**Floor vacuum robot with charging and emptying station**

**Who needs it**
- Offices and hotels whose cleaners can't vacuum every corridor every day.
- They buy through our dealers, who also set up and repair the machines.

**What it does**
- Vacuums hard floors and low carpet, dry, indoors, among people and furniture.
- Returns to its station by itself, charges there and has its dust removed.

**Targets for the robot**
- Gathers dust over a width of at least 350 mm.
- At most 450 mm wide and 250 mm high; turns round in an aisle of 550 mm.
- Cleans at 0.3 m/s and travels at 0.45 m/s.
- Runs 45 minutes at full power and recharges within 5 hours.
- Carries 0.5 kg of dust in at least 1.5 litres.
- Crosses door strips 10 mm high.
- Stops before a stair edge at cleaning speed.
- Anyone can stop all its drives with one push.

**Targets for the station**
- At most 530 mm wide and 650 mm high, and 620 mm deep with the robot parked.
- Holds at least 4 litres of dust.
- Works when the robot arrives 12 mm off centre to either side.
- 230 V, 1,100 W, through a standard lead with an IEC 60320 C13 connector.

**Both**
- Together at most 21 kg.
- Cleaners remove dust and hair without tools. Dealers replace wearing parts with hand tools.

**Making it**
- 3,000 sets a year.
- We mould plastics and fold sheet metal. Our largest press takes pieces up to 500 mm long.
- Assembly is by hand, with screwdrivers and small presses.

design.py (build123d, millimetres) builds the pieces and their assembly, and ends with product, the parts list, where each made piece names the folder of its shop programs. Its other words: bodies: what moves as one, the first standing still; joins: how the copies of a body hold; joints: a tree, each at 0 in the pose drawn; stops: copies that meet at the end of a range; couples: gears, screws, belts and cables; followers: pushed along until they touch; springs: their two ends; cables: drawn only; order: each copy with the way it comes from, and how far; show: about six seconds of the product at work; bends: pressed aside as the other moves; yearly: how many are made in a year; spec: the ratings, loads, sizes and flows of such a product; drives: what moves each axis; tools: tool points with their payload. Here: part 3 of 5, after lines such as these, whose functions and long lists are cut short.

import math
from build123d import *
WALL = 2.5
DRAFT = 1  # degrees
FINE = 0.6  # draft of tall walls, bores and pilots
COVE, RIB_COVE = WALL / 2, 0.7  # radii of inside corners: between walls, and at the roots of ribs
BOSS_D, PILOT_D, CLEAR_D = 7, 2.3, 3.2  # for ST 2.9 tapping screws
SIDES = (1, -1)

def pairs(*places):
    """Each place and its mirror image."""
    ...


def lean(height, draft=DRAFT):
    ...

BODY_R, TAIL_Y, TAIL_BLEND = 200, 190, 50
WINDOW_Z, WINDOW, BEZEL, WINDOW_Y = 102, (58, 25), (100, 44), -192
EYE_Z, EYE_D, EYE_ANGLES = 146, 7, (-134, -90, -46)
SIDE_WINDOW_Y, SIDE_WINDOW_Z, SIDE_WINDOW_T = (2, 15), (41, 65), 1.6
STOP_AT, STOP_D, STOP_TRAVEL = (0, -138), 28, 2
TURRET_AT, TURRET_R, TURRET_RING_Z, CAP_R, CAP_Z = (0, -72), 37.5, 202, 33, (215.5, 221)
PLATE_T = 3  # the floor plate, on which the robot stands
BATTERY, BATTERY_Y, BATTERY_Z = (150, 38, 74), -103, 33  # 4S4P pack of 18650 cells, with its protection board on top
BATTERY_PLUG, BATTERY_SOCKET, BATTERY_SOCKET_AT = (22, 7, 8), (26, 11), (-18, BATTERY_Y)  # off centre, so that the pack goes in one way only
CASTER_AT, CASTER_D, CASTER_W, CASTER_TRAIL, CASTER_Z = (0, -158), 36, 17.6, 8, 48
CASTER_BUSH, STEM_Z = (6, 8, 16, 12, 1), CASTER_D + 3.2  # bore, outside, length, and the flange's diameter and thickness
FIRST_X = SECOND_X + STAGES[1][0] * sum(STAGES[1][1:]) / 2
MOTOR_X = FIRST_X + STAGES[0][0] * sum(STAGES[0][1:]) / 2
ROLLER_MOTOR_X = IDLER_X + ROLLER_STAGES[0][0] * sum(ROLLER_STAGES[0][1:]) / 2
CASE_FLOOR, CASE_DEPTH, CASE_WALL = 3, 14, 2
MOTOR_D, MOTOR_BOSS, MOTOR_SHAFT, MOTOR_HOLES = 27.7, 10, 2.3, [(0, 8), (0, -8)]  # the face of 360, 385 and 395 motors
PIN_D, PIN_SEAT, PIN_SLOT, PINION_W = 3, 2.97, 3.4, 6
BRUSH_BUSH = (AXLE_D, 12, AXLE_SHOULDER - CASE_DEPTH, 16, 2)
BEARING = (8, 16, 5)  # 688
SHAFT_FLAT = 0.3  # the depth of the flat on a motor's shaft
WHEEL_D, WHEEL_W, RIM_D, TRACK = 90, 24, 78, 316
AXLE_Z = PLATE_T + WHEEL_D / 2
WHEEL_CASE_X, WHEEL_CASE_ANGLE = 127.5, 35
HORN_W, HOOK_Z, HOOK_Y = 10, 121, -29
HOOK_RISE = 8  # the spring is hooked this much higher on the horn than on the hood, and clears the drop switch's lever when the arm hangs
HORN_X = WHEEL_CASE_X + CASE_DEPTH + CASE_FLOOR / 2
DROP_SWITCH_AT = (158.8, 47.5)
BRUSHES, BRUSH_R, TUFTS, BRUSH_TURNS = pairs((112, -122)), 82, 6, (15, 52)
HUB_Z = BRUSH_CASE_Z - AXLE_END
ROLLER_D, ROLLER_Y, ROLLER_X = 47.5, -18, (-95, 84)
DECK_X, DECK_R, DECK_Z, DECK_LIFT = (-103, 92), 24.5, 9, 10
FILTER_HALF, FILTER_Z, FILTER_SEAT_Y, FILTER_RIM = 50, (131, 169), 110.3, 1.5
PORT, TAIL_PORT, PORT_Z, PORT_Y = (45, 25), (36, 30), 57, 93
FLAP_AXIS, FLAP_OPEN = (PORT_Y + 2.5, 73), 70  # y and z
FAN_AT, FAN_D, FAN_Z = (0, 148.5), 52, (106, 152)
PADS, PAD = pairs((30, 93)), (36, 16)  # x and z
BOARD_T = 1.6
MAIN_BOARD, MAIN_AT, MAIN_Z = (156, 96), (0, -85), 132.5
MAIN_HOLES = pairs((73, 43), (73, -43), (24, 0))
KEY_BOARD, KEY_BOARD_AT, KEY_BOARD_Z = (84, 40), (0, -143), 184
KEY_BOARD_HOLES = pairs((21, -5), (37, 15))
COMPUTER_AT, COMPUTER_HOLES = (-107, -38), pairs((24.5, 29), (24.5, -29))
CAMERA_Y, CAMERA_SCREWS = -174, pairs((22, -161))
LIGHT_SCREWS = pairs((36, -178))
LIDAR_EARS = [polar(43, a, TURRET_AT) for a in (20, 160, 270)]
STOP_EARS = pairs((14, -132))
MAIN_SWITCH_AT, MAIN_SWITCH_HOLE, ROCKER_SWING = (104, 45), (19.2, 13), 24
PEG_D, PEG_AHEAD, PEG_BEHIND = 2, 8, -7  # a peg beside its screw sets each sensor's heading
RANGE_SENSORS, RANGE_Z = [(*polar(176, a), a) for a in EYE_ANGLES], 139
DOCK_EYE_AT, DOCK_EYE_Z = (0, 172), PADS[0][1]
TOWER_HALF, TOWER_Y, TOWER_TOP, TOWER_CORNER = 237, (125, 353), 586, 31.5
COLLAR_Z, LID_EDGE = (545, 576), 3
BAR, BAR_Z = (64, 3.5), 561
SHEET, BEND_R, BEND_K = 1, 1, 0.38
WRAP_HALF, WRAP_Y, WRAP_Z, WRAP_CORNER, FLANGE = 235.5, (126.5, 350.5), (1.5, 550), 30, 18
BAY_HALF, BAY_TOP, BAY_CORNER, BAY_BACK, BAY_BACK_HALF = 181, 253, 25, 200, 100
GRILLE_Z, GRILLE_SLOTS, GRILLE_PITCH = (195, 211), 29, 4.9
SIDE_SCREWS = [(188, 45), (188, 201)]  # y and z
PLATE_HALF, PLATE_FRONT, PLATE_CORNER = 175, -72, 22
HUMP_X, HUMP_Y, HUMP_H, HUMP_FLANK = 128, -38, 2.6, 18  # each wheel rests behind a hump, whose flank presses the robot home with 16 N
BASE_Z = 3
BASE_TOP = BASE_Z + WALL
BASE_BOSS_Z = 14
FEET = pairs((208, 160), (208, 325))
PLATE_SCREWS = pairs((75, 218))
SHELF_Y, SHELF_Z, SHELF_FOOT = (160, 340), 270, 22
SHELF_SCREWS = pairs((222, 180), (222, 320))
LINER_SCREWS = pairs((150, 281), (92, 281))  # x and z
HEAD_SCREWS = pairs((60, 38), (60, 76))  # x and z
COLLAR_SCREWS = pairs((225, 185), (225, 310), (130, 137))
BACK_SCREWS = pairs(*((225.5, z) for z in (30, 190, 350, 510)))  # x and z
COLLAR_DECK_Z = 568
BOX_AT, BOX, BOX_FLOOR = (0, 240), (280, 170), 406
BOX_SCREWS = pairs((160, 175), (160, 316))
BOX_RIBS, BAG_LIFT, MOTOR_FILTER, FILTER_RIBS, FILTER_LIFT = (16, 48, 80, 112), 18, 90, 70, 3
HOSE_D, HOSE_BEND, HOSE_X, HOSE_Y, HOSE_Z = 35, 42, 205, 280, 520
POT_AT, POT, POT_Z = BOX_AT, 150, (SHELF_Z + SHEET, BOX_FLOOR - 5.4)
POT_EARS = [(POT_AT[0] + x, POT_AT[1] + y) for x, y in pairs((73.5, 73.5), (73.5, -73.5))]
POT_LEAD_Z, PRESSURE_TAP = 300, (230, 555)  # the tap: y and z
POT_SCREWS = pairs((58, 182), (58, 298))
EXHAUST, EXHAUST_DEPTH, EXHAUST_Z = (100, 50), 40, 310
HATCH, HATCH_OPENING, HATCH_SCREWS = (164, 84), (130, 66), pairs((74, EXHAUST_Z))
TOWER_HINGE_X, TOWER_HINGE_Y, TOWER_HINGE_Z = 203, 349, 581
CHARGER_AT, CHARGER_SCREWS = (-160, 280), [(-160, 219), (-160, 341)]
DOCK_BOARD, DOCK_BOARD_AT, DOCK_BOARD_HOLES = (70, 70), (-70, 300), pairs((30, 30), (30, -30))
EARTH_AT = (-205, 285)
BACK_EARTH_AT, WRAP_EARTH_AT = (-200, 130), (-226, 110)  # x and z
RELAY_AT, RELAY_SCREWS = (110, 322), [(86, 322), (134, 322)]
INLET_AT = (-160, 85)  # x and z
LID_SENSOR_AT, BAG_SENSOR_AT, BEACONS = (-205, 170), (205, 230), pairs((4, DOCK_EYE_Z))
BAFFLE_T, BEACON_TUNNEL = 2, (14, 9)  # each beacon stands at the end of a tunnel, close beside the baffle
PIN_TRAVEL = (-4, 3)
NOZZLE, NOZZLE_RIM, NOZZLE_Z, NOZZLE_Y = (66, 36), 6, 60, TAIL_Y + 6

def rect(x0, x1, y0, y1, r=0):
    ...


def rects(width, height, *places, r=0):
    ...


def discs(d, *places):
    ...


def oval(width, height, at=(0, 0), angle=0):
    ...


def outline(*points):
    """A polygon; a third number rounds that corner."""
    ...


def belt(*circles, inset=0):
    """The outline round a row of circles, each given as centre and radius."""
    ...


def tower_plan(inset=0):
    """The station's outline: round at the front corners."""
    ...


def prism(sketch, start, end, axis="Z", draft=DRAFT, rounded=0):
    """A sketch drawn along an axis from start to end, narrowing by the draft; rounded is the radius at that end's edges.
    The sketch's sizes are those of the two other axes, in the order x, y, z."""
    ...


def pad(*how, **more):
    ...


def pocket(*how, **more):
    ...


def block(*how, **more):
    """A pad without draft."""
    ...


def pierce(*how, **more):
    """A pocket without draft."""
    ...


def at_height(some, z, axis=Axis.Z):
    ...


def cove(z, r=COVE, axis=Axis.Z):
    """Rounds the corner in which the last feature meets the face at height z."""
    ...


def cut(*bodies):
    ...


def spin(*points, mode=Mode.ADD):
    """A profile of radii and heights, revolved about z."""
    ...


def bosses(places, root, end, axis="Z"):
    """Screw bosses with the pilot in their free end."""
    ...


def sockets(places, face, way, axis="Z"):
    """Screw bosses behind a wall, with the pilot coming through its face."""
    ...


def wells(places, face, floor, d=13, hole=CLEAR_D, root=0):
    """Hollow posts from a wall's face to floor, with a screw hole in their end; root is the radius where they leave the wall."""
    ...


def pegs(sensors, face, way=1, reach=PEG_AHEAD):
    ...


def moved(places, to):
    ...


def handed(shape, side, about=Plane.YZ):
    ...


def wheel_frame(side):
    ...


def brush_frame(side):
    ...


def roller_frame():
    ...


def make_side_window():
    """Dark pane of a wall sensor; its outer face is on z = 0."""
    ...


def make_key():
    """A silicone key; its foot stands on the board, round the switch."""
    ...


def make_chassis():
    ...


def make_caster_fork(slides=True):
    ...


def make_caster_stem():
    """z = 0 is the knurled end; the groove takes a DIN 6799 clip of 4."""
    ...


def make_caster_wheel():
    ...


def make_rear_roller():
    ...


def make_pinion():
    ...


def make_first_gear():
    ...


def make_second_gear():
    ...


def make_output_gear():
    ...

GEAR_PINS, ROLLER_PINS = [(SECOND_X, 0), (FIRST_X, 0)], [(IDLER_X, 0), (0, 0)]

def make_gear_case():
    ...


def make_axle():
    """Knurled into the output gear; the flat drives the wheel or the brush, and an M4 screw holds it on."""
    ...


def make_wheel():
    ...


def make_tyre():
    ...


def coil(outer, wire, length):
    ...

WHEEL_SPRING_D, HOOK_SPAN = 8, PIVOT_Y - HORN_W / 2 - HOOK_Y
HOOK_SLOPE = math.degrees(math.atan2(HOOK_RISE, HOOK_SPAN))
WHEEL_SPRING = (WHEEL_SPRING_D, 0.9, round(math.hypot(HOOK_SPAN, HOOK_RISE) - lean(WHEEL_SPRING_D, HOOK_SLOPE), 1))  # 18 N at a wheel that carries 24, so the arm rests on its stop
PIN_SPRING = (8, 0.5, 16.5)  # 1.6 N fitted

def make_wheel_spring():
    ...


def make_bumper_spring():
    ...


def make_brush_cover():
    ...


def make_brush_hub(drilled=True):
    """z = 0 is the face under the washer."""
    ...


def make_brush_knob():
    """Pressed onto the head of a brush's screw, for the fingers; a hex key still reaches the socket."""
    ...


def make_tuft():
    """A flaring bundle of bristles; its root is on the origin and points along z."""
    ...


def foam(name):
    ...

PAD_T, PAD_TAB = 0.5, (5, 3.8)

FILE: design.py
def make_charging_pad():
    """A plate with two tabs bent back through the shell; its underside is on z = 0."""
    half, r = PAD[0] / 2, PAD_T
    section = rect(-half, half, -20, PAD_T, 2 * r) - rect(PAD_T - half, half - PAD_T, -21, 0, r)
    with BuildPart() as p:
        block(rects(PAD[0] - 4 * r, PAD[1], r=2), 0, PAD_T)
        block(section & rect(-20, 20, -PAD_TAB[1], 1), -PAD_TAB[0] / 2, PAD_TAB[0] / 2, "Y")
    return p.part


def bare_board(size, holes, *cutouts):
    with BuildPart() as p:
        block(rects(*size, r=3), 0, BOARD_T)
        pierce(discs(CLEAR_D, *holes), 0, BOARD_T)
        for d, at in cutouts:
            pierce(discs(d, at), 0, BOARD_T)
    return p.part


KEY_BOARD_CUTOUT = (12, (STOP_AT[0] - KEY_BOARD_AT[0], STOP_AT[1] - KEY_BOARD_AT[1]))


def make_main_board():
    return bare_board(MAIN_BOARD, MAIN_HOLES)


def make_key_board():
    return bare_board(KEY_BOARD, KEY_BOARD_HOLES, KEY_BOARD_CUTOUT)


def make_dock_board():
    return bare_board(DOCK_BOARD, DOCK_BOARD_HOLES)


# ================================================================ station
def sheet_angle(corner, along, up, legs):
    """The section of a bend: its outer corner, the sign of each leg's direction, and the legs' lengths."""
    (x, y), t = corner, SHEET
    return outline((x, y, BEND_R + t), (x + along * legs[0], y), (x + along * legs[0], y + up * t), (x + along * t, y + up * t, BEND_R), (x + along * t, y + up * legs[1]), (x, y + up * legs[1]))


def bay_mouth(grow=0, top=BAY_TOP):
    x, r = BAY_HALF + grow, BAY_CORNER + grow
    return outline((-x, -20), (x, -20), (x, top + grow, r), (-x, top + grow, r))


def bay_plan(grow=0):
    """The bay from above: its sides run in toward the back wall."""
    slant = math.atan2(BAY_BACK - WRAP_Y[0], BAY_HALF - BAY_BACK_HALF)
    x, y = BAY_BACK_HALF + grow * math.tan(slant / 2), BAY_BACK + grow
    far = x + (y - 100) / math.tan(slant)
    return outline((-far, 100), (far, 100), (x, y), (-x, y))


TOP_FLANGES = (190, (165, 330))  # half length at the front; ends at the sides
CLINCH_HOLE = 4.2


def make_wrap():
    (front, back), (bottom, top), half = WRAP_Y, WRAP_Z, WRAP_HALF
    skin = lambda t: outline((t - half, front + t, WRAP_CORNER - t), (half - t, front + t, WRAP_CORNER - t), (half - t, back - t, BEND_R + SHEET - t), (t - half, back - t, BEND_R + SHEET - t))
    with BuildPart() as p:
        block(skin(0) - skin(SHEET) - rect(FLANGE - half, half - FLANGE, back - 5, back + 5), bottom, top - BEND_R - SHEET)
        block(sheet_angle((front, top), 1, -1, (FLANGE, 6)), -TOP_FLANGES[0], TOP_FLANGES[0], "X")
        for side in SIDES:
            block(sheet_angle((side * half, top), -side, -1, (FLANGE, 6)), *TOP_FLANGES[1], "Y")
        pierce(bay_mouth(), front - 1, front + 2, "Y")
        pierce(discs(3.4, *SIDE_SCREWS), -half - 1, half + 1, "X")
        pierce(discs(CLINCH_HOLE, *BACK_SCREWS) + discs(3, WRAP_EARTH_AT), back - 2, back + 1, "Y")
        pierce(discs(CLINCH_HOLE, *COLLAR_SCREWS), top - 2, top + 1)
    return p.part


BACK_T, HATCH_T, EDGE_BREAK = SHEET, 1.2, 0.3


def back_outline():
    """x and z of the back panel, with the cut-outs for the filter hatch and the mains inlet."""
    holes = rects(*HATCH_OPENING, (0, EXHAUST_Z), r=6) + discs(CLINCH_HOLE, *HATCH_SCREWS) + discs(3.4, *BACK_SCREWS) + discs(3, BACK_EARTH_AT) + rects(47, 27.5, INLET_AT, r=1)
    return rect(2 - WRAP_HALF, WRAP_HALF - 2, WRAP_Z[0], COLLAR_Z[0] - 0.3, 2) - holes


def hatch_outline():
    """x and z of the hatch through which the exhaust filter is changed."""
    return rects(*HATCH, (0, EXHAUST_Z), r=6) - rects(5, EXHAUST[1], *(((k - 5) * 9, EXHAUST_Z) for k in range(11)), r=2.4) - discs(3.4, *HATCH_SCREWS)


def make_filter_hatch():
    with BuildPart() as p:
        block(hatch_outline(), 0, HATCH_T)
    return p.part


def make_back_panel():
    """z = 0 is its outer face."""
    with BuildPart() as p:
        block(back_outline(), 0, BACK_T)
        chamfer(p.faces().sort_by(Axis.Z)[0].outer_wire().edges(), EDGE_BREAK)
    return p.part


SHELF_HALF = WRAP_HALF - SHEET - 0.1
SHELF_LIP = (165, SHELF_Y[0] - 2, 290)  # half length, front face, top
SHELF_WINDOW = ((205, SHELF_Y[1] - 22), (45, SHELF_Z - 30))  # y and z


def shelf_holes():
    """Pot screws, room for the pot's gate, hose, leads and earth stud."""
    return discs(CLEAR_D + 0.2, *POT_SCREWS) + discs(12, POT_AT) + discs(HOSE_D + 11, (HOSE_X, HOSE_Y)) + rects(80, 120, (-145, 250), r=8) + rects(60, 120, (130, 250), r=8) + discs(3, EARTH_AT)


def make_shelf():
    top = SHELF_Z + SHEET
    with BuildPart() as p:
        for side in SIDES:
            block(sheet_angle((side * SHELF_HALF, top), -side, -1, (SHELF_HALF, 100)), *SHELF_Y, "Y")
            block(sheet_angle((side * SHELF_HALF, BASE_BOSS_Z), -side, 1, (SHELF_FOOT, 200)), *SHELF_Y, "Y")
        block(sheet_angle((SHELF_LIP[1], SHELF_Z), 1, 1, (6, SHELF_LIP[2] - SHELF_Z)), -SHELF_LIP[0], SHELF_LIP[0], "X")
        pierce(shelf_holes(), SHELF_Z, top)
        pierce(discs(CLINCH_HOLE, *SHELF_SCREWS), BASE_BOSS_Z, BASE_BOSS_Z + SHEET)
        pierce(discs(CLEAR_D + 0.2, *LINER_SCREWS), SHELF_LIP[1], SHELF_LIP[1] + SHEET, "Y")
        pierce(discs(CLINCH_HOLE, *SIDE_SCREWS) + rect(*SHELF_WINDOW[0], *SHELF_WINDOW[1], 10), -WRAP_HALF, WRAP_HALF, "X")
    return p.part


def make_base():
    edge = lambda inset: tower_plan(inset) & rect(-300, 300, 0, WRAP_Y[1] - inset)
    with BuildPart() as p:
        block(edge(3) - bay_plan(0.5), BASE_Z, BASE_TOP)
        pad(edge(3) - rect(-BAY_HALF - 13, BAY_HALF + 13, 0, 210), BASE_TOP, BASE_BOSS_Z - 1)
        pocket(edge(5.3), BASE_BOSS_Z - 1, BASE_TOP, rounded=COVE)
        pad(rect(-BAY_BACK_HALF, BAY_BACK_HALF, BAY_BACK + WALL + 0.1, BAY_BACK + 2 * WALL), BASE_TOP, BASE_BOSS_Z)  # the liner stands against this rib
        fillet(at_height(p.edges(Select.LAST), BASE_TOP).sort_by(Axis.Y)[-1], COVE)
        pad(rects(440, 1.8, (0, 258), (0, 292)) + rects(1.8, 130, *pairs((20, 278), (195, 278))), BASE_TOP, BASE_TOP + 6)
        bosses(CHARGER_SCREWS + RELAY_SCREWS + moved(DOCK_BOARD_HOLES, DOCK_BOARD_AT), BASE_TOP, BASE_BOSS_Z)
        wells(PLATE_SCREWS, BASE_Z, BASE_BOSS_Z, 11.6, root=COVE)
        wells(SHELF_SCREWS, BASE_Z, BASE_BOSS_Z, 12, 3.6, COVE)
    return p.part


def make_floor_plate():
    front, kerb = PLATE_FRONT, PLATE_HALF - 3.4
    toe = -lean(WHEEL_D / 2, HUMP_FLANK / 2)
    crest = toe - HUMP_H / math.tan(math.radians(HUMP_FLANK))
    with BuildPart() as p:
        block(outline((-PLATE_HALF, front, PLATE_CORNER), (PLATE_HALF, front, PLATE_CORNER), (PLATE_HALF, 140, 5), (90, 228, 5), (-90, 228, 5), (-PLATE_HALF, 140, 5)), 0, PLATE_T)
        pierce(outline((front - 1, 1.1), (ROLLER_Y - 6, PLATE_T), (ROLLER_Y - 6, 9), (front - 1, 9)), -200, 200, "X")
        pierce(rect(*DECK_X, front - 1, ROLLER_Y + 16, 3), PLATE_T / 2, PLATE_T)  # a trough under the roller
        for side in SIDES:
            rail = outline((26, 1.5), (TOWER_Y[0] - 1, 1.5), (TOWER_Y[0] - 2, 8, 2), (40, 8, 10), (27, PLATE_T))
            hump = outline((HUMP_Y, 1.5), (toe, 1.5), (toe, PLATE_T), (crest, PLATE_T + HUMP_H), (HUMP_Y, 2.3))
            add((prism(hump, -200, 200, "X", 0) & prism(rect(side * HUMP_X, side * (PLATE_HALF - 0.3), -200, 200), 0, 10)).solids())
            pocket(rect(side * (HUMP_X + 3), side * (PLATE_HALF - 3), crest - 8, crest + 2.5), 0, PLATE_T - 0.8)
            add((prism(rail, -200, 200, "X", 0) & prism(rect(side * kerb, side * (PLATE_HALF - 0.3), -200, 200), 0, 10)).solids())
        bosses(PLATE_SCREWS, PLATE_T, BASE_BOSS_Z - WALL)
    return p.part


LINER_FACE = WRAP_Y[0] + SHEET + 0.1


def nozzle_plan(grow=0):
    return rects(NOZZLE[0] + 2 * grow, NOZZLE[1] + 2 * grow, (0, NOZZLE_Z), r=3 + grow)


def beacon_tunnels():
    return rects(*BEACON_TUNNEL, *pairs(((BAFFLE_T + BEACON_TUNNEL[0]) / 2, DOCK_EYE_Z)), r=1)


def bay_room(grow=0):
    """The bay, grown all round; it reaches out in front of the liner and under the floor."""
    start = LINER_FACE - 10
    room = (prism(bay_mouth(grow + lean(10)), start, BAY_BACK + 10, "Y") & prism(bay_plan(grow), -30, 300, draft=0)).solid()
    corners = room.edges().filter_by(lambda e: e.bounding_box().min.Y > start + 1 and e.center().Z > 0)
    return room.fillet(COVE + grow, corners)


def make_bay_liner():
    face = LINER_FACE
    with BuildPart() as p:
        add(bay_room(WALL))
        pierce(rect(-250, 250, 0, face), -40, 300)
        block(rect(-BAY_HALF - 11, BAY_HALF + 11, -30, SHELF_LIP[2], 4), face, face + WALL, "Y")
        fillet(p.faces().filter_by(Plane.XZ).sort_by(Axis.Y)[1].inner_wires()[0].edges().filter_by(lambda e: e.center().Z > 0), COVE)
        cut(bay_room())
        pocket(rect(-250, 250, -40, BASE_TOP + 0.8), BAY_BACK + 5, face - 0.5, "Y", 0.55)
        pierce(rects(GRILLE_PITCH / 2, GRILLE_Z[1] - GRILLE_Z[0], *(((k - GRILLE_SLOTS // 2) * GRILLE_PITCH, sum(GRILLE_Z) / 2) for k in range(GRILLE_SLOTS))), BAY_BACK, BAY_BACK + WALL, "Y")
        # Openings for nozzle, charging pins and beacons, and the bosses for the shelf
        pierce(nozzle_plan(NOZZLE_RIM + COVE + 0.1) + discs(8.4, *PADS) + beacon_tunnels() + discs(CLEAR_D, *HEAD_SCREWS), BAY_BACK, BAY_BACK + WALL, "Y")
        pad(rects(BAFFLE_T, 14, (0, DOCK_EYE_Z)), BAY_BACK, NOZZLE_Y - 2, "Y")  # parts the left beam from the right
        pad(discs(8, *LINER_SCREWS), face + WALL, SHELF_LIP[1], "Y", FINE)
        pocket(discs(PILOT_D, *LINER_SCREWS), SHELF_LIP[1], SHELF_LIP[1] - 10, "Y", FINE)
        pocket(discs(4, *LINER_SCREWS), face, SHELF_LIP[1] - 11.5, "Y", FINE)
    return p.part


HEAD_Y = BAY_BACK + WALL
PIN_NOSE_Y = TAIL_Y + PAD_T
PIN_COLLAR_Y = HEAD_Y - PIN_TRAVEL[0]
PIN_SEAT_Y = PIN_COLLAR_Y + 2 + PIN_SPRING[2]
PIN_STEPS = [y - PIN_NOSE_Y for y in (PIN_COLLAR_Y, PIN_SEAT_Y - PIN_TRAVEL[1], PIN_SEAT_Y + 9)]  # collar, shoulder and tail, from the nose


def make_dock_head():
    """Nozzle, hose spigot, the guides of the charging pins and the tunnels of the beacons."""
    back, port = HEAD_Y + WALL, (0, PORT_Z)
    with BuildPart() as p:
        block(rect(-67, 67, 31, DOCK_EYE_Z + 11, 5), HEAD_Y, back, "Y")
        pad(nozzle_plan(NOZZLE_RIM), HEAD_Y, NOZZLE_Y, "Y", FINE)
        cove(HEAD_Y, axis=Axis.Y)
        pad(discs(HOSE_D + 2.2, port), back, back + 27, "Y", FINE)
        cove(back, axis=Axis.Y)
        pocket(nozzle_plan(1), NOZZLE_Y, HEAD_Y, "Y", rounded=COVE)
        pocket(discs(HOSE_D - 3, port), back + 27, HEAD_Y - COVE, "Y", FINE)
        pad(discs(16, *PADS), back, PIN_SEAT_Y + WALL, "Y", FINE)
        cove(back, axis=Axis.Y)
        pocket(discs(11.4, *PADS), HEAD_Y, PIN_SEAT_Y, "Y", FINE)
        pierce(discs(4.2, *PADS), PIN_SEAT_Y, PIN_SEAT_Y + WALL, "Y")
        width, height = BEACON_TUNNEL
        pad(rects(BAFFLE_T + 2 * (width + WALL), height + 2 * WALL, (0, DOCK_EYE_Z), r=1 + WALL), back, PIN_SEAT_Y + WALL, "Y", FINE)
        cove(back, axis=Axis.Y)
        pocket(beacon_tunnels(), HEAD_Y, PIN_SEAT_Y, "Y", FINE)
        pierce(discs(5.06, *BEACONS), PIN_SEAT_Y, PIN_SEAT_Y + WALL, "Y")
        sockets(HEAD_SCREWS, HEAD_Y, 1, "Y")
    return p.part


def make_charging_pin():
    """z = 0 is its nose."""
    collar, shoulder, end = PIN_STEPS
    with BuildPart() as p:
        spin((0, 0), (3, 0), (4, 1), (4, collar), (5.4, collar), (5.4, collar + 2), (3, collar + 2), (3, shoulder), (2, shoulder), (2, end - 0.4), (1.6, end), (0, end))
    return p.part


def make_pin_spring():
    return coil(*PIN_SPRING)


def make_nozzle_gasket():
    return foam("nozzle_gasket")


COLLAR_DECK_TOP = COLLAR_DECK_Z + 3
HINGE_SCREWS = pairs((TOWER_HINGE_X - 14, 558), (TOWER_HINGE_X - 5, 558))  # x and z
LEAF_SCREWS = pairs((TOWER_HINGE_X + 5, 333), (TOWER_HINGE_X + 15, 333))


def box_plan(grow=0):
    return rects(BOX[0] + 2 * grow, BOX[1] + 2 * grow, BOX_AT, r=16 + grow)


def collar_slides():
    """The light bar's slot, and the holes of the hinges' screws."""
    return [prism(oval(*BAR, (0, BAR_Z)), TOWER_Y[0] + 4, TOWER_Y[0] - 40, "Y", 0), prism(discs(3.4, *HINGE_SCREWS), TOWER_Y[1] - 4, TOWER_Y[1] + 40, "Y", 0)]


def make_collar(slides=True):
    bottom, top = COLLAR_Z
    with BuildPart() as p:
        pad(tower_plan(), bottom, top, draft=FINE)
        pocket(tower_plan(1.3), bottom, WRAP_Z[1] + 0.1, draft=FINE)
        pocket(tower_plan(WALL), WRAP_Z[1], COLLAR_DECK_Z, draft=FINE, rounded=COVE)
        pocket(tower_plan(WALL), top, COLLAR_DECK_TOP, rounded=COVE)
        # The deck under the lid
        pierce(box_plan(COVE + 0.25) + rect(0, BOX[0] / 2 + 25, HOSE_Y - 20, HOSE_Y + 20, 4) + discs(8, *moved([LID_SENSOR_AT, BAG_SENSOR_AT], (0, 24))), COLLAR_DECK_Z, COLLAR_DECK_TOP)
        pierce(rects(21, 3.1, *pairs((TOWER_HINGE_X - 10, TOWER_HINGE_Y - 0.25))), COLLAR_DECK_Z - COVE, COLLAR_DECK_TOP + COVE)
        wells(COLLAR_SCREWS, COLLAR_DECK_TOP, WRAP_Z[1], 12, 3.6)
        sockets(BOX_SCREWS + [LID_SENSOR_AT, BAG_SENSOR_AT], COLLAR_DECK_TOP, -1)
        pegs([(*at, 90) for at in (LID_SENSOR_AT, BAG_SENSOR_AT)], COLLAR_DECK_TOP)
        if slides:
            cut(*collar_slides())
    return p.part


def make_light_bar():
    """Its face is on z = 0."""
    with BuildPart() as p:
        block(oval(BAR[0] - 0.1, BAR[1] - 0.1), 0, 2.6)
        block(rects(BAR[0] + 8, BAR[1] + 4.5, r=2), 2.6, 4.2)
    return p.part


TOWER_LID_Z = TOWER_TOP - WALL
LEAF_Z = TOWER_HINGE_Z - 4


def make_station_lid():
    edge, foot = TOWER_TOP - LID_EDGE, COLLAR_Z[1] + 1
    with BuildPart() as p:
        block(tower_plan(), edge, TOWER_TOP)
        chamfer(p.edges().group_by(Axis.Z)[-1], 0.8)
        x, (front, back), r = TOWER_HALF, TOWER_Y, TOWER_CORNER
        pad(outline((0.3 - x, front + 0.3, r), (x - 0.3, front + 0.3, r), (x - 0.3, back - 0.3, 4), (0.3 - x, back - 0.3, 4)), edge, foot, draft=23)
        pocket(tower_plan(4.2), foot, TOWER_LID_Z)
        # Hinge notches, ribs, bosses and the magnet's seat; the deep ribs carry the 12 kPa at which the bag sensor stops the fan
        pocket(rects(43, 14, *pairs((TOWER_HINGE_X, TOWER_Y[1]))), foot, TOWER_LID_Z)
        pad(rects(1.5, 215, *pairs((178, 239))) + rects(260, 1.5, (0, 205), (0, 275)), TOWER_LID_Z, TOWER_LID_Z - 4)
        pad(rects(1.7, BOX[1] - 16, *((35 * k, BOX_AT[1]) for k in range(-3, 4))), TOWER_LID_Z, TOWER_LID_Z - 16, draft=FINE)
        pad(discs(BOSS_D, *LEAF_SCREWS), TOWER_LID_Z, LEAF_Z)
        pocket(discs(PILOT_D, *LEAF_SCREWS), LEAF_Z, TOWER_LID_Z + 0.9, draft=FINE)
        pad(discs(9, moved([LID_SENSOR_AT], (0, 10))[0]), TOWER_LID_Z, TOWER_LID_Z - 3)
        pierce(discs(6, moved([LID_SENSOR_AT], (0, 10))[0]), TOWER_LID_Z - 3, TOWER_LID_Z)
    return p.part


def make_lid_gasket():
    return foam("lid_gasket")


BOX_RIM = TOWER_LID_Z - 5.5
SPIGOT_X = BOX[0] / 2 + 22
NOZZLE_X = BOX[0] / 2 - WALL - lean(BOX_RIM - HOSE_Z)  # the inside of the wall at the inlet


def make_bag_box(slides=True):
    flange, floor = COLLAR_DECK_TOP, BOX_FLOOR + WALL
    with BuildPart() as p:
        block(rects(BOX[0] + 60, BOX[1] + 36, BOX_AT, r=8), flange, flange + WALL)
        pad(box_plan(), flange, BOX_FLOOR, rounded=COVE + WALL)
        cove(flange)
        pad(box_plan(0.2), flange + WALL, BOX_RIM)
        cove(flange + WALL)
        pocket(box_plan(-WALL), BOX_RIM, floor, rounded=COVE)
        # Ribs carry the vacuum, and keep the bag off floor, walls and filter
        with BuildPart(mode=Mode.PRIVATE) as ribs:
            pad(rects(4.4, 16, *pairs(*((x, BOX_AT[1] + way * (BOX[1] / 2 - 6.5)) for x in BOX_RIBS for way in SIDES))), floor - 1, flange - 8, draft=0.55)
            pad(rects(2.2, BOX[1] - 20, *pairs(*((x, BOX_AT[1]) for x in BOX_RIBS[1:]))), floor - 1, floor + BAG_LIFT)
            pad(rects(2.2, FILTER_RIBS - 1, *pairs((BOX_RIBS[0], BOX_AT[1]))), floor - 1, floor + BAG_LIFT)
            add(prism(box_plan(-1), flange, BOX_FLOOR).solids(), mode=Mode.INTERSECT)
        add(ribs.part.solids())
        fillet(p.edges(Select.NEW), RIB_COVE)
        pierce(discs(CLEAR_D, *BOX_SCREWS), flange, flange + WALL)
        pierce(discs(CLEAR_D, *POT_EARS), BOX_FLOOR, floor)
        for x, length in ((4, 62), (11.5, 60), (20.5, 52), (28, 34)):
            pierce(rects(5, length, *moved(pairs((x, 0)), POT_AT), r=2), BOX_FLOOR, floor)
        # The motor filter lies on a low frame, so that all of it passes air
        pad(rects(MOTOR_FILTER, MOTOR_FILTER, POT_AT, r=5) - rects(MOTOR_FILTER - 5, MOTOR_FILTER - 5, POT_AT, r=2.5), floor, floor + FILTER_LIFT)
        cove(floor, RIB_COVE)
        if slides:
            pad(discs(HOSE_D + 2.2, (HOSE_Y, HOSE_Z)), BOX[0] / 2 - 2, SPIGOT_X, "X", FINE)
            fillet(p.edges(Select.NEW), COVE)
            cut(bag_inlet(), pressure_tap())
    return p.part


def bag_inlet():
    return prism(discs(HOSE_D - 3, (HOSE_Y, HOSE_Z)), SPIGOT_X + 1, BOX[0] / 2 - 6, "X", FINE)


def pressure_tap():
    return prism(discs(3, PRESSURE_TAP), BOX[0] / 2 - 5, BOX[0], "X", 0)


def on_inlet():
    return Pos(NOZZLE_X, HOSE_Y, HOSE_Z) * Rot(0, DRAFT, 0) * Rot(0, -90, 0)


def make_bag_nozzle():
    """Carries the bag's collar inside the box; its flange lies on z = 0."""
    with BuildPart() as p:
        block(discs(HOSE_D + 13), 0, 2)
        pad(discs(HOSE_D + 1.5), 2, 19)
        cove(2)
        pocket(discs(HOSE_D - 3), 0, 19)
    return p.part


def make_pot_gasket():
    return foam("pot_gasket")


def make_motor_filter():
    return foam("motor_filter")


def pot_slides():
    """The exhaust filter's window, and the hole for the motor's lead."""
    return [prism(rects(*EXHAUST, (0, EXHAUST_Z), r=3), POT_AT[1] + POT / 2 - 7, POT_AT[1] + POT, "Y", 0), prism(discs(9, (POT_AT[1], POT_LEAD_Z)), 7 - POT / 2, -POT, "X", 0)]


def make_motor_pot(slides=True):
    bottom, top = POT_Z
    with BuildPart() as p:
        pad(rects(POT, POT, POT_AT, r=18), top, bottom, rounded=COVE + WALL)
        pocket(rects(POT - 2 * WALL, POT - 2 * WALL, POT_AT, r=18 - WALL), top, bottom + WALL, rounded=COVE)
        pad(discs(65, POT_AT) - discs(60.2, POT_AT), bottom + WALL, bottom + 14)
        cove(bottom + WALL, RIB_COVE)
        sockets(POT_SCREWS, bottom, 1)
        # The bag box is screwed down on these ears, which fix the squeeze of the gasket
        webs = Sketch([belt((ear, 3.7), ((ear[0] - math.copysign(5, ear[0]), ear[1] - math.copysign(5, ear[1] - POT_AT[1])), 6)).face() for ear in POT_EARS])
        pad(webs - rects(POT - 3, POT - 3, POT_AT, r=16.5), top, top - 4.2)
        bosses(POT_EARS, top, BOX_FLOOR)
        if slides:
            cut(*pot_slides())
    return p.part


VACUUM_Z, VACUUM_H, VACUUM_D = POT_Z[0] + WALL + 5, 116, 130


def make_lower_mount():
    """A rubber cup under the vacuum motor."""
    with BuildPart() as p:
        spin((12, -5), (30, -5, 1), (30, 8), (25, 8), (25, 0), (12, 0))
    return p.part


def make_upper_mount():
    """A rubber ring over the fan's shell, which seals its eye to the bag box."""
    r, top = VACUUM_D / 2 - 1.3, BOX_FLOOR - VACUUM_Z - VACUUM_H - 5.2
    with BuildPart() as p:
        spin((r, -14), (POT / 2 - WALL - 0.4, -14), (POT / 2 - WALL - 0.4, top - 3), (45, top - 3), (42, top), (37, top), (36, 0), (r, 0))
    return p.part


def make_exhaust_foam():
    return foam("exhaust_foam")


# ================================================================ bought parts
def tapping_screw(length):
    with BuildPart() as p:
        spin((0, -length), (0.3, -length), (1.45, 2.3 - length), (1.45, 0), (2.75, 0), (2.75, 1.4), (1.8, 2.4), (0, 2.4))
        pierce(rects(2.8, 0.7) + rects(0.7, 2.8), 1.2, 2.4)
    return p.part


def machine_screw(d, length, head_d, head_h, edge):
    with BuildPart() as p:
        spin((0, -length), (d * 0.38, -length), (d / 2, d * 0.12 - length), (d / 2, 0), (head_d / 2, 0), (head_d / 2, edge), (head_d * 0.42, (edge + head_h) * 0.55), (head_d * 0.23, head_h), (0, head_h))
        with BuildSketch(Plane.XY.offset(head_h)):
            RegularPolygon(d * 0.36, 6)
        extrude(amount=-head_h * 0.6, mode=Mode.SUBTRACT)
    return p.part


def dowel(d, length):
    c = d / 10
    with BuildPart() as p:
        spin((0, 0), (d / 2 - c, 0), (d / 2, c), (d / 2, length - c), (d / 2 - c, length), (0, length))
    return p.part


def knurled_pin(d, length):
    """A hinge pin for plastics; the knurl at each end stands 0.04 proud."""
    r, c = d / 2, d / 10
    end = [(r - c, 0), (r + 0.04, c), (r + 0.04, 2.3), (r, 2.5)]
    with BuildPart() as p:
        spin((0, 0), *end, *((x, length - z) for x, z in end[::-1]), (0, length))
    return p.part


def ring(outer, inner, length):
    return coil(outer, (outer - inner) / 2, length)


def flanged_bush(inner, outer, length, flange_d, flange_t):
    """The face of its flange is on z = 0."""
    r = inner / 2 + 0.02
    with BuildPart() as p:
        spin((r, 0), (flange_d / 2, 0), (flange_d / 2, flange_t), (outer / 2, flange_t), (outer / 2, length), (r, length))
    return p.part


def puck(d, z0, z1):
    with BuildPart() as p:
        block(discs(d), z0, z1)
    return p.part


def make_clip():
    with BuildPart() as p:
        block(discs(9) - discs(4) - rect(0, 6, -1.7, 1.7), 0, 0.7)
    return p.part


def make_clinch_nut():
    with BuildPart() as p:
        spin((1.5, -0.9), (2.1, -0.9), (2.1, 0), (3.15, 0), (3.15, 1.5), (1.5, 1.5))
    return p.part


def make_stud():
    with BuildPart() as p:
        spin((0, 0), (1.5, 0), (1.5, 9.64), (1.15, 10), (0, 10))
    return p.part


def make_nut():
    with BuildPart() as p:
        with BuildSketch():
            RegularPolygon(2.75, 6, major_radius=False)
            Circle(1.5, mode=Mode.SUBTRACT)
        extrude(amount=2.4)
    return p.part


def make_ring_terminal():
    with BuildPart() as p:
        block(discs(7) + rect(0, 8, -2, 2) - discs(3.2), 0, 0.8)
        block(discs(3.6, (0, 1.9)), 6, 14, "X")
    return p.part


def make_foot():
    with BuildPart() as p:
        spin((0, 0), (10, 0), (8.4, -3), (0, -3))
    return p.part


def make_led():
    with BuildPart() as p:
        spin((0, 0), (2.9, 0), (2.9, 1), (2.5, 1), (2.5, 8.6, 2.4), (0, 8.6))
        block(rects(3, 0.5), -4, 0)
    return p.part


def motor_can(length, encoder=False):
    """A motor's fixed part: its face on z = 0, its body below."""
    r, hole = MOTOR_D / 2, MOTOR_SHAFT / 2 + 0.02
    with BuildPart() as p:
        spin((hole, 2.5), (MOTOR_BOSS / 2, 2.5), (MOTOR_BOSS / 2, 0), (r, 0, 1), (r, -length), (hole, -length), (hole, 3 - length), (r - 4, 3 - length), (r - 4, -5), (hole, -5))
        pierce(discs(2.5, *MOTOR_HOLES), 0, -4.2)
        if encoder:
            block(discs(24) - discs(4), -length, -length - 1.6)
    return p.part


def motor_rotor(length, tip, encoder=False):
    shaft = MOTOR_SHAFT
    with BuildPart() as p:
        block(discs(shaft), -length - 5 * encoder, tip)
        pierce(rect(shaft / 2 - SHAFT_FLAT, shaft, -shaft, shaft), 3, tip)
        block(discs(MOTOR_D - 9), 5 - length, -7)
        if encoder:
            block(discs(14), -length - 2.4, -length - 5)
    return p.part


FAN_H = FAN_Z[1] - FAN_Z[0]


def make_fan_motor():
    """The fan's fixed part. The air enters its eye on top, passes over the windings and the driver, and leaves by the windows at its foot."""
    r, h = FAN_D / 2, FAN_H
    with BuildPart() as p:
        spin((2.05, 0), (20, 0), (20, 9), (r, 13), (r, h), (11, h), (11, h - 1.5), (r - 1.5, h - 1.5), (r - 1.5, 14), (18.5, 10), (18.5, 3), (2.05, 3))
        with PolarLocations(0, 6, 30):
            pierce(rect(17, 24, -6, 6), 3, 10)
    return p.part


def make_fan_rotor():
    h = FAN_H
    with BuildPart() as p:
        spin((0, 0.5), (2, 0.5), (2, 8), (6, 8), (6, 24), (2, 24), (2, h - 12), (20, h - 12), (20, h - 11), (0, h - 6))
        with PolarLocations(0, 9):
            block(rect(8, 19.5, -0.3, 0.3), h - 11.5, h - 3)
    return p.part


def make_grommet():
    with BuildPart() as p:
        spin((2.5, -1.5), (6.5, -1.5), (6.5, 0), (4.7, 0), (4.7, 4), (2.5, 4))
    return p.part


def make_battery_socket():
    """The pack's plug enters it from below; its flange bears under z = 0."""
    (width, depth), (plug_w, plug_d, plug_h) = BATTERY_SOCKET, BATTERY_PLUG
    with BuildPart() as p:
        block(rects(width + 6, depth + 6, r=2), -2, 0)
        block(rects(width, depth, r=1), 0, plug_h)
        pierce(rects(plug_w + 0.3, plug_d + 0.3), -2, plug_h - 2)
        pocket(rects(plug_w + 3.3, plug_d + 3.3), -2, -0.4, draft=45)
    return p.part


def make_battery():
    with BuildPart() as p:
        block(rects(*BATTERY[:2], r=9), 0, BATTERY[2])
        block(rects(*BATTERY_PLUG[:2], (BATTERY_SOCKET_AT[0], 0)), BATTERY[2], BATTERY[2] + BATTERY_PLUG[2])
    return p.part


def make_lidar_base():
    with BuildPart() as p:
        block(discs(2 * TURRET_R) + Sketch([belt((at, 4), ((at[0] * 0.8, at[1] * 0.8), 5)).face() for at in moved(LIDAR_EARS, (0, -TURRET_AT[1]))]), 0, 2)
        block(discs(64), 2, 19)
        pierce(discs(CLEAR_D, *moved(LIDAR_EARS, (0, -TURRET_AT[1]))), 0, 2)
        pierce(discs(12.1), 10, 19)
    return p.part


def make_lidar_head():
    with BuildPart() as p:
        spin((0, 10), (6, 10), (6, 19.5), (27, 19.5), (27, 39, 1.5), (0, 39))
        pierce(discs(8, *pairs((7, 33))), -28, -23, "Y")
    return p.part


def make_depth_camera():
    """It looks along -y from y = 0."""
    with BuildPart() as p:
        block(oval(90, 25), 0, 22, "Y")
        pierce(discs(9, *pairs((20, 0))) + discs(6, (-6, 0), (7, 0)), 0, 1.5, "Y")
        pierce(discs(3, *moved(CAMERA_SCREWS, (0, -CAMERA_Y))), 12.5, 7)
    return p.part


def make_window_glass():
    with BuildPart() as p:
        block(oval(WINDOW[0] + 5, WINDOW[1] + 4), 0, 2)
    return p.part


def make_lamp_strip():
    with BuildPart() as p:
        block(rects(BAR[0] + 6, 8), 0, 2)
    return p.part


def make_line_light():
    """It shines along -y; its screws stand on y = 0."""
    with BuildPart() as p:
        block(rect(-40, 40, -4, 4, 2), 0, WALL)
        block(rect(-20, 20, -9, 4), 0, 7)
        pierce(discs(CLEAR_D, *pairs((LIGHT_SCREWS[0][0], 0))) + rect(-4, 4, -2, 6), 0, 7)
    return p.part


def sensor(depth, width, z0, z1, eyes=(), peg=PEG_AHEAD):
    """A small module with a screw ear on the origin and a hole for its peg, looking along x."""
    with BuildPart() as p:
        block(rect(-4, 6, -4, 4) + rect(min(peg - 2.5, 0), 6, -2.5, 2.5), 0, BOARD_T)
        block(rect(5, 5 + depth, -width / 2, width / 2, 1), z0, z1)
        pierce(discs(CLEAR_D) + discs(PEG_D + 0.1, (peg, 0)), 0, BOARD_T)
        if eyes:
            pierce(discs(4, *eyes), 5 + depth, 4 + depth, "X")
    return p.part


LEVER_ROOT, LEVER_SWING = (10.5, -6), 24


def switch_lever(side=1):
    """A microswitch's hinged lever."""
    with BuildPart() as p:
        block(outline(LEVER_ROOT, (16.5, 3), (16.5, 6), (16.8, 6), (16.8, 2.9), (10.5, -6.55)), 2, 6)
    return handed(p.part, side, Plane.XZ)


def eared_box(size, screws, at, thick=BOARD_T, r=2):
    """A unit of a size, with a flat ear at each of its screws."""
    holes = moved(screws, (-at[0], -at[1]))
    with BuildPart() as p:
        block(rects(*size[:2], r=r), 0, size[2])
        block(Sketch([belt((hole, 4.5), ((hole[0] * 0.6, hole[1] * 0.6), 6)).face() for hole in holes]), 0, thick)
        pierce(discs(CLEAR_D, *holes), 0, thick)
    return p.part


def make_computer():
    with BuildPart() as p:
        block(rects(56, 66, r=3), 0, BOARD_T)
        block(rects(42, 46), BOARD_T, 9)
        block(rects(1.6, 46, *(((k - 4) * 5, 0) for k in range(9))), 9, 22)
        pierce(discs(CLEAR_D, *COMPUTER_HOLES), 0, BOARD_T)
    return p.part


def make_stop_switch():
    """Its plunger stands on the origin."""
    ears = moved(STOP_EARS, (-STOP_AT[0], -STOP_AT[1]))
    with BuildPart() as p:
        block(rect(-18, 18, -7, 10, 2), 0, WALL)
        block(rects(17, 14, r=2), WALL, 7)
        block(discs(10), 7, 10.5)
        pierce(discs(CLEAR_D, *ears), 0, WALL)
        pierce(discs(6.1), 2, 10.5)
    return p.part


def make_main_switch():
    """A snap-in rocker switch; its bezel bears on z = 0."""
    width, depth = MAIN_SWITCH_HOLE
    with BuildPart() as p:
        block(rects(width + 2, depth + 2, r=1), 0, 2)
        block(rects(width + 0.08, depth + 0.08), 0, -12)
        pierce(rects(15.6, 10.4), 2, -1.5 - 7 * math.sin(math.radians(ROCKER_SWING / 2)))
        pierce(discs(2.1), -5.8, 5.8, "Y")
    return p.part


def make_main_rocker():
    """It turns about y."""
    with BuildPart() as p:
        block(outline((-7, -1.5), (7, -1.5), (6.4, 4.5), (0, 3.3), (-6.4, 4.5)), -5, 5, "Y")
        block(discs(2), -5.7, 5.7, "Y")
    return p.part


def make_hepa(width, height, depth, rim=0):
    """A pleated filter in a frame with a soft edge, and a rim if it needs one; its outer face is on z = 0."""
    count = int((width - 6) // 4)
    with BuildPart() as p:
        block(rects(width + 0.08, height + 0.08, r=3.04), 0, depth)
        if rim:
            block(rects(width + 2 * rim, height + 2 * rim, r=3 + rim), 0, 0.8)
        pierce(rects(2, height - 6, *(((k - (count - 1) / 2) * 4, 0) for k in range(count))), 0, depth)
    return p.part


def make_bag():
    floor = BOX_FLOOR + WALL + BAG_LIFT
    with BuildPart() as p:
        block(rects(244, 138, (1, BOX_AT[1]), r=6), floor, 564)
        pierce(rects(242.8, 136.8, (1, BOX_AT[1]), r=5.4), floor + 0.6, 563.4)
        block(rect(HOSE_Y - 26, HOSE_Y + 24, HOSE_Z - 35, 574, 4), 122.4, 125.6, "X")
        cut(on_inlet() * prism(discs(HOSE_D + 0.7), 2, 19))  # its collar stretches by 2% over the nozzle
    return p.part


def make_hose():
    start = (0, HEAD_Y + WALL + 7, PORT_Z)
    with BuildPart() as p:
        with BuildLine() as path:
            FilletPolyline(start, (0, HOSE_Y, PORT_Z), (HOSE_X, HOSE_Y, PORT_Z), (HOSE_X, HOSE_Y, HOSE_Z), (BOX[0] / 2 + 3, HOSE_Y, HOSE_Z), radius=HOSE_BEND)
        with BuildSketch(Plane(start, z_dir=(0, 1, 0))):
            Circle(HOSE_D / 2 + 2)
            Circle(HOSE_D / 2, mode=Mode.SUBTRACT)
        sweep(path=path.wire())
    return p.part

def make_vacuum_motor():
    r, h = VACUUM_D / 2, VACUUM_H
    with BuildPart() as p:
        spin((5.05, 0), (25, 0), (25, 12), (43, 16), (43, h - 46), (r, h - 42), (r, h), (19, h), (19, h - 1.5), (r - 1.5, h - 1.5), (r - 1.5, h - 40.5), (41, h - 44), (41, 18), (5.05, 16))
        pierce(rects(36, 30, (0, 40), r=3), -50, 50, "Y")
    return p.part


def make_vacuum_rotor():
    with BuildPart() as p:
        spin((0, 2), (5, 2), (5, 22), (22, 22), (22, 62), (5, 62), (5, VACUUM_H - 22), (55, VACUUM_H - 22), (55, VACUUM_H - 20), (0, VACUUM_H - 14))
        with PolarLocations(0, 9):
            block(rect(20, 54, -0.5, 0.5), VACUUM_H - 21, VACUUM_H - 6)
    return p.part


def make_mains_inlet():
    """IEC 60320 C14 with fuse and switch; its flange bears on z = 0."""
    with BuildPart() as p:
        block(rects(50, 30.5, r=1.5), 0, 2)
        block(rects(47.08, 27.58, r=1.04), 0, -24)
        pierce(outline((-22, -8), (2, -8), (2, 4), (-2, 8), (-18, 8), (-22, 4)), 2, -14)
        block(rects(2, 4, (-17, -2), (-10, 2), (-3, -2)), -14, -2)
        block(rects(11, 18, (15, 0), r=1), 2, 5)
    return p.part


def hinge_leaf(side):
    """The fixed half of a torque hinge, which turns about x."""
    holes = [(side * x - side * TOWER_HINGE_X, z - TOWER_HINGE_Z) for x, z in HINGE_SCREWS[::2]]
    with BuildPart() as p:
        block(discs(4.4) + rect(-1.2, 0, -8, 0) + rect(-1.2, 1.25, -29, -6), -side * 20, 0, "X")
        block(discs(2.4), 0, side * 20, "X")
        pierce(discs(3, *holes), -2, 2, "Y")
    return p.part


def hinge_flap(side):
    holes = [(side * x - side * TOWER_HINGE_X, y - TOWER_HINGE_Y) for x, y in LEAF_SCREWS[::2]]
    z = LEAF_Z - TOWER_HINGE_Z
    with BuildPart() as p:
        block(discs(4.4) + rect(-2.2, -1, z - 1.2, 0) + rect(-21, -1, z - 1.2, z) - discs(2.45), side * 0.2, side * 20, "X")
        pierce(discs(CLEAR_D, *holes), z - 2, z + 1)
    return p.part


# ================================================================ assembly
# The way that a piece's own z points
UP, DOWN, FRONT, REAR, LEFT, RIGHT = Rot(0, 0, 0), Rot(180, 0, 0), Rot(90, 0, 0), Rot(-90, 0, 0), Rot(0, 90, 0), Rot(0, -90, 0)
OUTWARD = {1: LEFT, -1: RIGHT}
WHEEL_FRAMES, BRUSH_FRAMES, ROLLER_FRAME = [wheel_frame(s) for s in SIDES], [brush_frame(s) for s in SIDES], roller_frame()
DRIVE_FRAMES = WHEEL_FRAMES + BRUSH_FRAMES
ROLLER_AXIS = ROLLER_FRAME * Pos(0, 0, -DECK_X[1] - CASE_FLOOR)
HUB_FRAMES = [Pos(*at, HUB_Z) * Rot(0, 0, turn) for at, turn in zip(BRUSHES, BRUSH_TURNS)]
MOTOR_FRAMES = [f * Pos(MOTOR_X, 0, -CASE_FLOOR) for f in DRIVE_FRAMES] + [ROLLER_FRAME * Pos(ROLLER_MOTOR_X, 0, -CASE_FLOOR)]
WHEEL_MOTOR_L, BRUSH_MOTOR_L, ROLLER_MOTOR_L = 38, 32.6, 48
PINION_Z, ROLLER_PINION_Z = CASE_FLOOR + 1, CASE_FLOOR + 7.3  # above the motor's face
CASTER_AXLE = (0, CASTER_AT[1] + CASTER_TRAIL, CASTER_D / 2)
FLAP_FRAME = Plane((-2, *FLAP_AXIS), (0, 1, 0), (1, 0, 0)).location
FILTER_MIDDLE = sum(FILTER_Z) / 2
DROP_SWITCHES = [(side * DROP_SWITCH_AT[0], DROP_SWITCH_AT[1], 90 + 90 * side) for side in SIDES]
EARTH_FRAMES = [Pos(*EARTH_AT, SHELF_Z) * Rot(0, 0, 90) * DOWN, Pos(BACK_EARTH_AT[0], WRAP_Y[1], BACK_EARTH_AT[1]) * FRONT,
                Pos(WRAP_EARTH_AT[0], WRAP_Y[1] - SHEET, WRAP_EARTH_AT[1]) * FRONT]
BACK_Y, BAR_Y = WRAP_Y[1] + BACK_T, TOWER_Y[0] + 0.07
PIN_LENGTH, DECK_PIN, PIVOT_PIN, FLAP_PIN = 18, 16, 40, 60


def at_z(places, z, way=UP):
    return [Pos(x, y, z) * way for x, y in places]


def at_y(places, y, way):
    return [Pos(x, y, z) * way for x, z in places]


def at_x(places, x, way):
    return [Pos(x, y, z) * way for y, z in places]


def within(frames, places, z):
    return [frame * Pos(x, y, z) for frame in frames for x, y in places]


def aimed(sensors, z, way=UP):
    return [Pos(x, y, z) * Rot(0, 0, heading) * way for x, y, heading in sensors]


def arm_frame(side):
    return Plane((side * WHEEL_CASE_X, 0, AXLE_Z), (0, 1, 0), (side, 0, 0)).location


def spring_frame(side):
    """A wheel's spring, from the hood's post up to the horn."""
    return Pos(side * HORN_X, HOOK_Y + HOOK_SPAN / 2, HOOK_Z + HOOK_RISE / 2) * Rot(HOOK_SLOPE, 0, 0) * REAR * Pos(0, 0, -WHEEL_SPRING[2] / 2)


def pane_frame(side):
    return Plane((side * (BODY_R - 1.35), sum(SIDE_WINDOW_Y) / 2, sum(SIDE_WINDOW_Z) / 2), (0, 1, 0), (-side, 0, 0)).location


if __name__ == "__main__":
    short_screw, screw, long_screw = tapping_screw(8), tapping_screw(9.5), tapping_screw(13)
    motor_screw, button_screw, axle_screw = machine_screw(2.5, 6, 5, 2.1, 0.85), machine_screw(3, 6, 5.7, 1.65, 0.25), machine_screw(4, 8, 7.6, 2.2, 0.33)
    inner_ring, outer_ring = ring(10.6, BEARING[0], BEARING[2]), ring(BEARING[1], 11, BEARING[2])
    gear_pin, washer, magnet, clinch_nut = dowel(PIN_D, PIN_LENGTH), ring(12, 4.3, 1), puck(6, 0, 3), make_clinch_nut()
    pinion, first_gear, second_gear, output_gear = make_pinion(), make_first_gear(), make_second_gear(), make_output_gear()
    gear_case, axle, wheel, tyre, wheel_spring = make_gear_case(), make_axle(), make_wheel(), make_tyre(), make_wheel_spring()
    wheel_motor, wheel_rotor = motor_can(WHEEL_MOTOR_L, True), motor_rotor(WHEEL_MOTOR_L, PINION_Z + PINION_W, True)
    brush_motor, brush_rotor = motor_can(BRUSH_MOTOR_L), motor_rotor(BRUSH_MOTOR_L, PINION_Z + PINION_W)
    brush_cover, brush_hub, tuft, bush = make_brush_cover(), make_brush_hub(), make_tuft(), flanged_bush(*BRUSH_BUSH)
    brush_screw, brush_knob = machine_screw(4, 8, 7, 4, 3.2), make_brush_knob()
    rear_roller, side_window, key, pad_plate, bumper_spring = make_rear_roller(), make_side_window(), make_key(), make_charging_pad(), make_bumper_spring()
    cliff_sensor, near_sensor, range_sensor = sensor(9, 10, -7, 6, peg=PEG_BEHIND), sensor(6, 14, 0, 20, [(0, 10), (0, 16)]), sensor(10, 14, 0, 12, [(0, EYE_Z - RANGE_Z)], PEG_BEHIND)
    switch, hall_sensor = sensor(5.5, 16, 0, 7, peg=PEG_BEHIND), sensor(8, 8, 0, 3)
    charging_pin, pin_spring, foot, led = make_charging_pin(), make_pin_spring(), make_foot(), make_led()

    assembly = Compound(children=[
        # The station
        Pos() * make_base(),  # Base-1
        *[at * foot for at in at_z(FEET, BASE_Z)],  # Foot
        Pos() * make_floor_plate(),  # Floor plate-1
        *[at * screw for at in at_z(PLATE_SCREWS, BASE_BOSS_Z)],  # Floor plate screw
        Pos(*CHARGER_AT, BASE_BOSS_Z) * eared_box((56, 108, 34), CHARGER_SCREWS, CHARGER_AT),  # Charger-1
        Pos(*RELAY_AT, BASE_BOSS_Z) * eared_box((36, 28, 20), RELAY_SCREWS, RELAY_AT),  # Fan relay-1
        Pos(*DOCK_BOARD_AT, BASE_BOSS_Z) * make_dock_board(),  # Dock board-1
        *[at * short_screw for at in at_z(CHARGER_SCREWS + RELAY_SCREWS + moved(DOCK_BOARD_HOLES, DOCK_BOARD_AT), BASE_BOSS_Z + BOARD_T)],  # Base screw
        Pos() * make_shelf(),  # Shelf-1
        *[at * clinch_nut for side in SIDES for at in at_x(SIDE_SCREWS, side * (SHELF_HALF - SHEET), OUTWARD[-side])],  # Shelf nut
        *[at * clinch_nut for at in at_z(SHELF_SCREWS, BASE_BOSS_Z + SHEET)],  # Shelf foot nut
        *[at * button_screw for at in at_z(SHELF_SCREWS, BASE_BOSS_Z - WALL, DOWN)],  # Shelf screw
        *[at * Pos(0, 0, -thick) * make_stud() for at, thick in zip(EARTH_FRAMES, (SHEET, BACK_T, SHEET))],  # Earth stud
        *[at * make_ring_terminal() for at in EARTH_FRAMES],  # Earth terminal
        *[at * Pos(0, 0, 0.8) * ring(6, 3.2, 0.4) for at in EARTH_FRAMES],  # Earth washer
        *[at * Pos(0, 0, 1.2) * make_nut() for at in EARTH_FRAMES],  # Earth nut
        Pos() * make_motor_pot(),  # Motor pot-1
        *[at * short_screw for at in at_z(POT_SCREWS, SHELF_Z, DOWN)],  # Pot screw
        Pos(*POT_AT, VACUUM_Z) * make_lower_mount(),  # Lower mount-1
        Pos(*POT_AT, VACUUM_Z) * make_vacuum_motor(),  # Vacuum motor-1
        Pos(*POT_AT, VACUUM_Z) * make_vacuum_rotor(),  # Vacuum rotor-1
        Pos(*POT_AT, VACUUM_Z + VACUUM_H) * make_upper_mount(),  # Upper mount-1
        Pos(0, WRAP_Y[1] - 6.5, EXHAUST_Z) * FRONT * make_hepa(*EXHAUST, EXHAUST_DEPTH),  # Exhaust filter-1
        Pos(lean(POT_Z[1] - POT_LEAD_Z - 8) - POT / 2, POT_AT[1], POT_LEAD_Z) * LEFT * make_grommet(),  # Grommet-1
        Pos() * make_bay_liner(),  # Bay liner-1
        *[at * screw for at in at_y(LINER_SCREWS, SHELF_LIP[1] + SHEET, REAR)],  # Liner screw
        Pos() * make_dock_head(),  # Dock head-1
        *[at * screw for at in at_y(HEAD_SCREWS, BAY_BACK, FRONT)],  # Dock head screw
        *[at * charging_pin for at in at_y(PADS, PIN_NOSE_Y, REAR)],  # Charging pin
        *[at * pin_spring for at in at_y(PADS, PIN_COLLAR_Y + 2, REAR)],  # Pin spring
        *[at * led for at in at_y(BEACONS, PIN_SEAT_Y + WALL + 1, FRONT)],  # Beacon
        Pos(0, NOZZLE_Y, NOZZLE_Z) * FRONT * make_nozzle_gasket(),  # Nozzle gasket-1
        Pos() * make_wrap(),  # Wrap-1
        *[at * clinch_nut for at in at_y(BACK_SCREWS, WRAP_Y[1] - SHEET, FRONT)],  # Wrap nut
        *[at * button_screw for side in SIDES for at in at_x(SIDE_SCREWS, side * WRAP_HALF, OUTWARD[side])],  # Side screw
        Pos() * make_collar(),  # Collar-1
        *[at * clinch_nut for at in at_z(COLLAR_SCREWS, WRAP_Z[1] - SHEET, DOWN)],  # Collar nut
        *[at * button_screw for at in at_z(COLLAR_SCREWS, WRAP_Z[1] + WALL)],  # Collar screw
        Pos(0, BAR_Y, BAR_Z) * REAR * make_light_bar(),  # Light bar-1
        Pos(0, BAR_Y + 4.2, BAR_Z) * REAR * make_lamp_strip(),  # Lamp strip-1
        Pos(*LID_SENSOR_AT, COLLAR_DECK_TOP) * Rot(0, 0, 90) * hall_sensor,  # Station lid sensor-1
        Pos(*BAG_SENSOR_AT, COLLAR_DECK_TOP) * Rot(0, 0, 90) * sensor(10, 12, 0, 6),  # Bag sensor-1
        *[at * short_screw for at in at_z([LID_SENSOR_AT, BAG_SENSOR_AT], COLLAR_DECK_TOP + BOARD_T)],  # Station sensor screw
        Pos() * make_bag_box(),  # Bag box-1
        *[at * screw for at in at_z(BOX_SCREWS, COLLAR_DECK_TOP + WALL)],  # Bag box screw
        *[at * screw for at in at_z(POT_EARS, BOX_FLOOR + WALL)],  # Pot ear screw
        Pos(*POT_AT, BOX_FLOOR + WALL + FILTER_LIFT) * make_motor_filter(),  # Motor filter-1
        Pos(*POT_AT, BOX_FLOOR) * DOWN * make_pot_gasket(),  # Pot gasket-1
        on_inlet() * make_bag_nozzle(),  # Bag nozzle-1
        Pos() * make_bag(),  # Bag-1
        Pos() * make_hose(),  # Hose-1
        Pos(0, BACK_Y, 0) * FRONT * make_back_panel(),  # Back panel-1
        *[at * clinch_nut for at in at_y(HATCH_SCREWS, WRAP_Y[1], FRONT)],  # Hatch nut
        Pos(0, BACK_Y + HATCH_T, 0) * FRONT * make_filter_hatch(),  # Filter hatch-1
        *[at * button_screw for at in at_y(HATCH_SCREWS, BACK_Y + HATCH_T, REAR)],  # Hatch screw
        Pos(0, BACK_Y, EXHAUST_Z) * FRONT * make_exhaust_foam(),  # Exhaust foam-1
        Pos(INLET_AT[0], BACK_Y, INLET_AT[1]) * REAR * make_mains_inlet(),  # Mains inlet-1
        *[at * button_screw for at in at_y(BACK_SCREWS, BACK_Y, REAR)],  # Back screw
        Pos() * make_station_lid(),  # Station lid-1
        Pos(*BOX_AT, TOWER_LID_Z) * DOWN * make_lid_gasket(),  # Lid gasket-1
        Pos(LID_SENSOR_AT[0], LID_SENSOR_AT[1] + 10, TOWER_LID_Z - 3) * magnet,  # Station lid magnet-1
        Pos(TOWER_HINGE_X, TOWER_HINGE_Y, TOWER_HINGE_Z) * hinge_leaf(1),  # Left hinge leaf-1
        Pos(TOWER_HINGE_X, TOWER_HINGE_Y, TOWER_HINGE_Z) * hinge_flap(1),  # Left hinge flap-1
        Pos(-TOWER_HINGE_X, TOWER_HINGE_Y, TOWER_HINGE_Z) * hinge_leaf(-1),  # Right hinge leaf-1
        Pos(-TOWER_HINGE_X, TOWER_HINGE_Y, TOWER_HINGE_Z) * hinge_flap(-1),  # Right hinge flap-1
        *[at * short_screw for at in at_z(LEAF_SCREWS, LEAF_Z - 1.2, DOWN)],  # Hinge flap screw
        *[at * button_screw for at in at_y(HINGE_SCREWS, TOWER_Y[1] - 0.1, REAR)],  # Hinge leaf screw
        # Chassis and caster
        Pos() * make_chassis(),  # Chassis-1
        Pos(*CASTER_AT, CASTER_Z - CASTER_BUSH[4]) * flanged_bush(*CASTER_BUSH),  # Caster bush-1
        Pos(*CASTER_AT) * make_caster_fork(),  # Caster fork-1
        Pos(*CASTER_AT, STEM_Z) * make_caster_stem(),  # Caster stem-1
        Pos(*CASTER_AT, CASTER_Z + 15.2) * make_clip(),  # Caster clip-1
        Pos(*CASTER_AXLE) * LEFT * make_caster_wheel(),  # Caster wheel-1
        Pos(*CASTER_AXLE) * LEFT * Pos(0, 0, -12) * knurled_pin(4, 24),  # Caster pin-1
        # Gear drives of the left and right wheel, then of the left and right brush
        *[at * gear_case for at in DRIVE_FRAMES],  # Gear case
        *[at * gear_pin for at in within(DRIVE_FRAMES, GEAR_PINS, -2)],  # Gear pin
        *[at * first_gear for at in within(DRIVE_FRAMES, [(FIRST_X, 0)], 0)],  # First gear
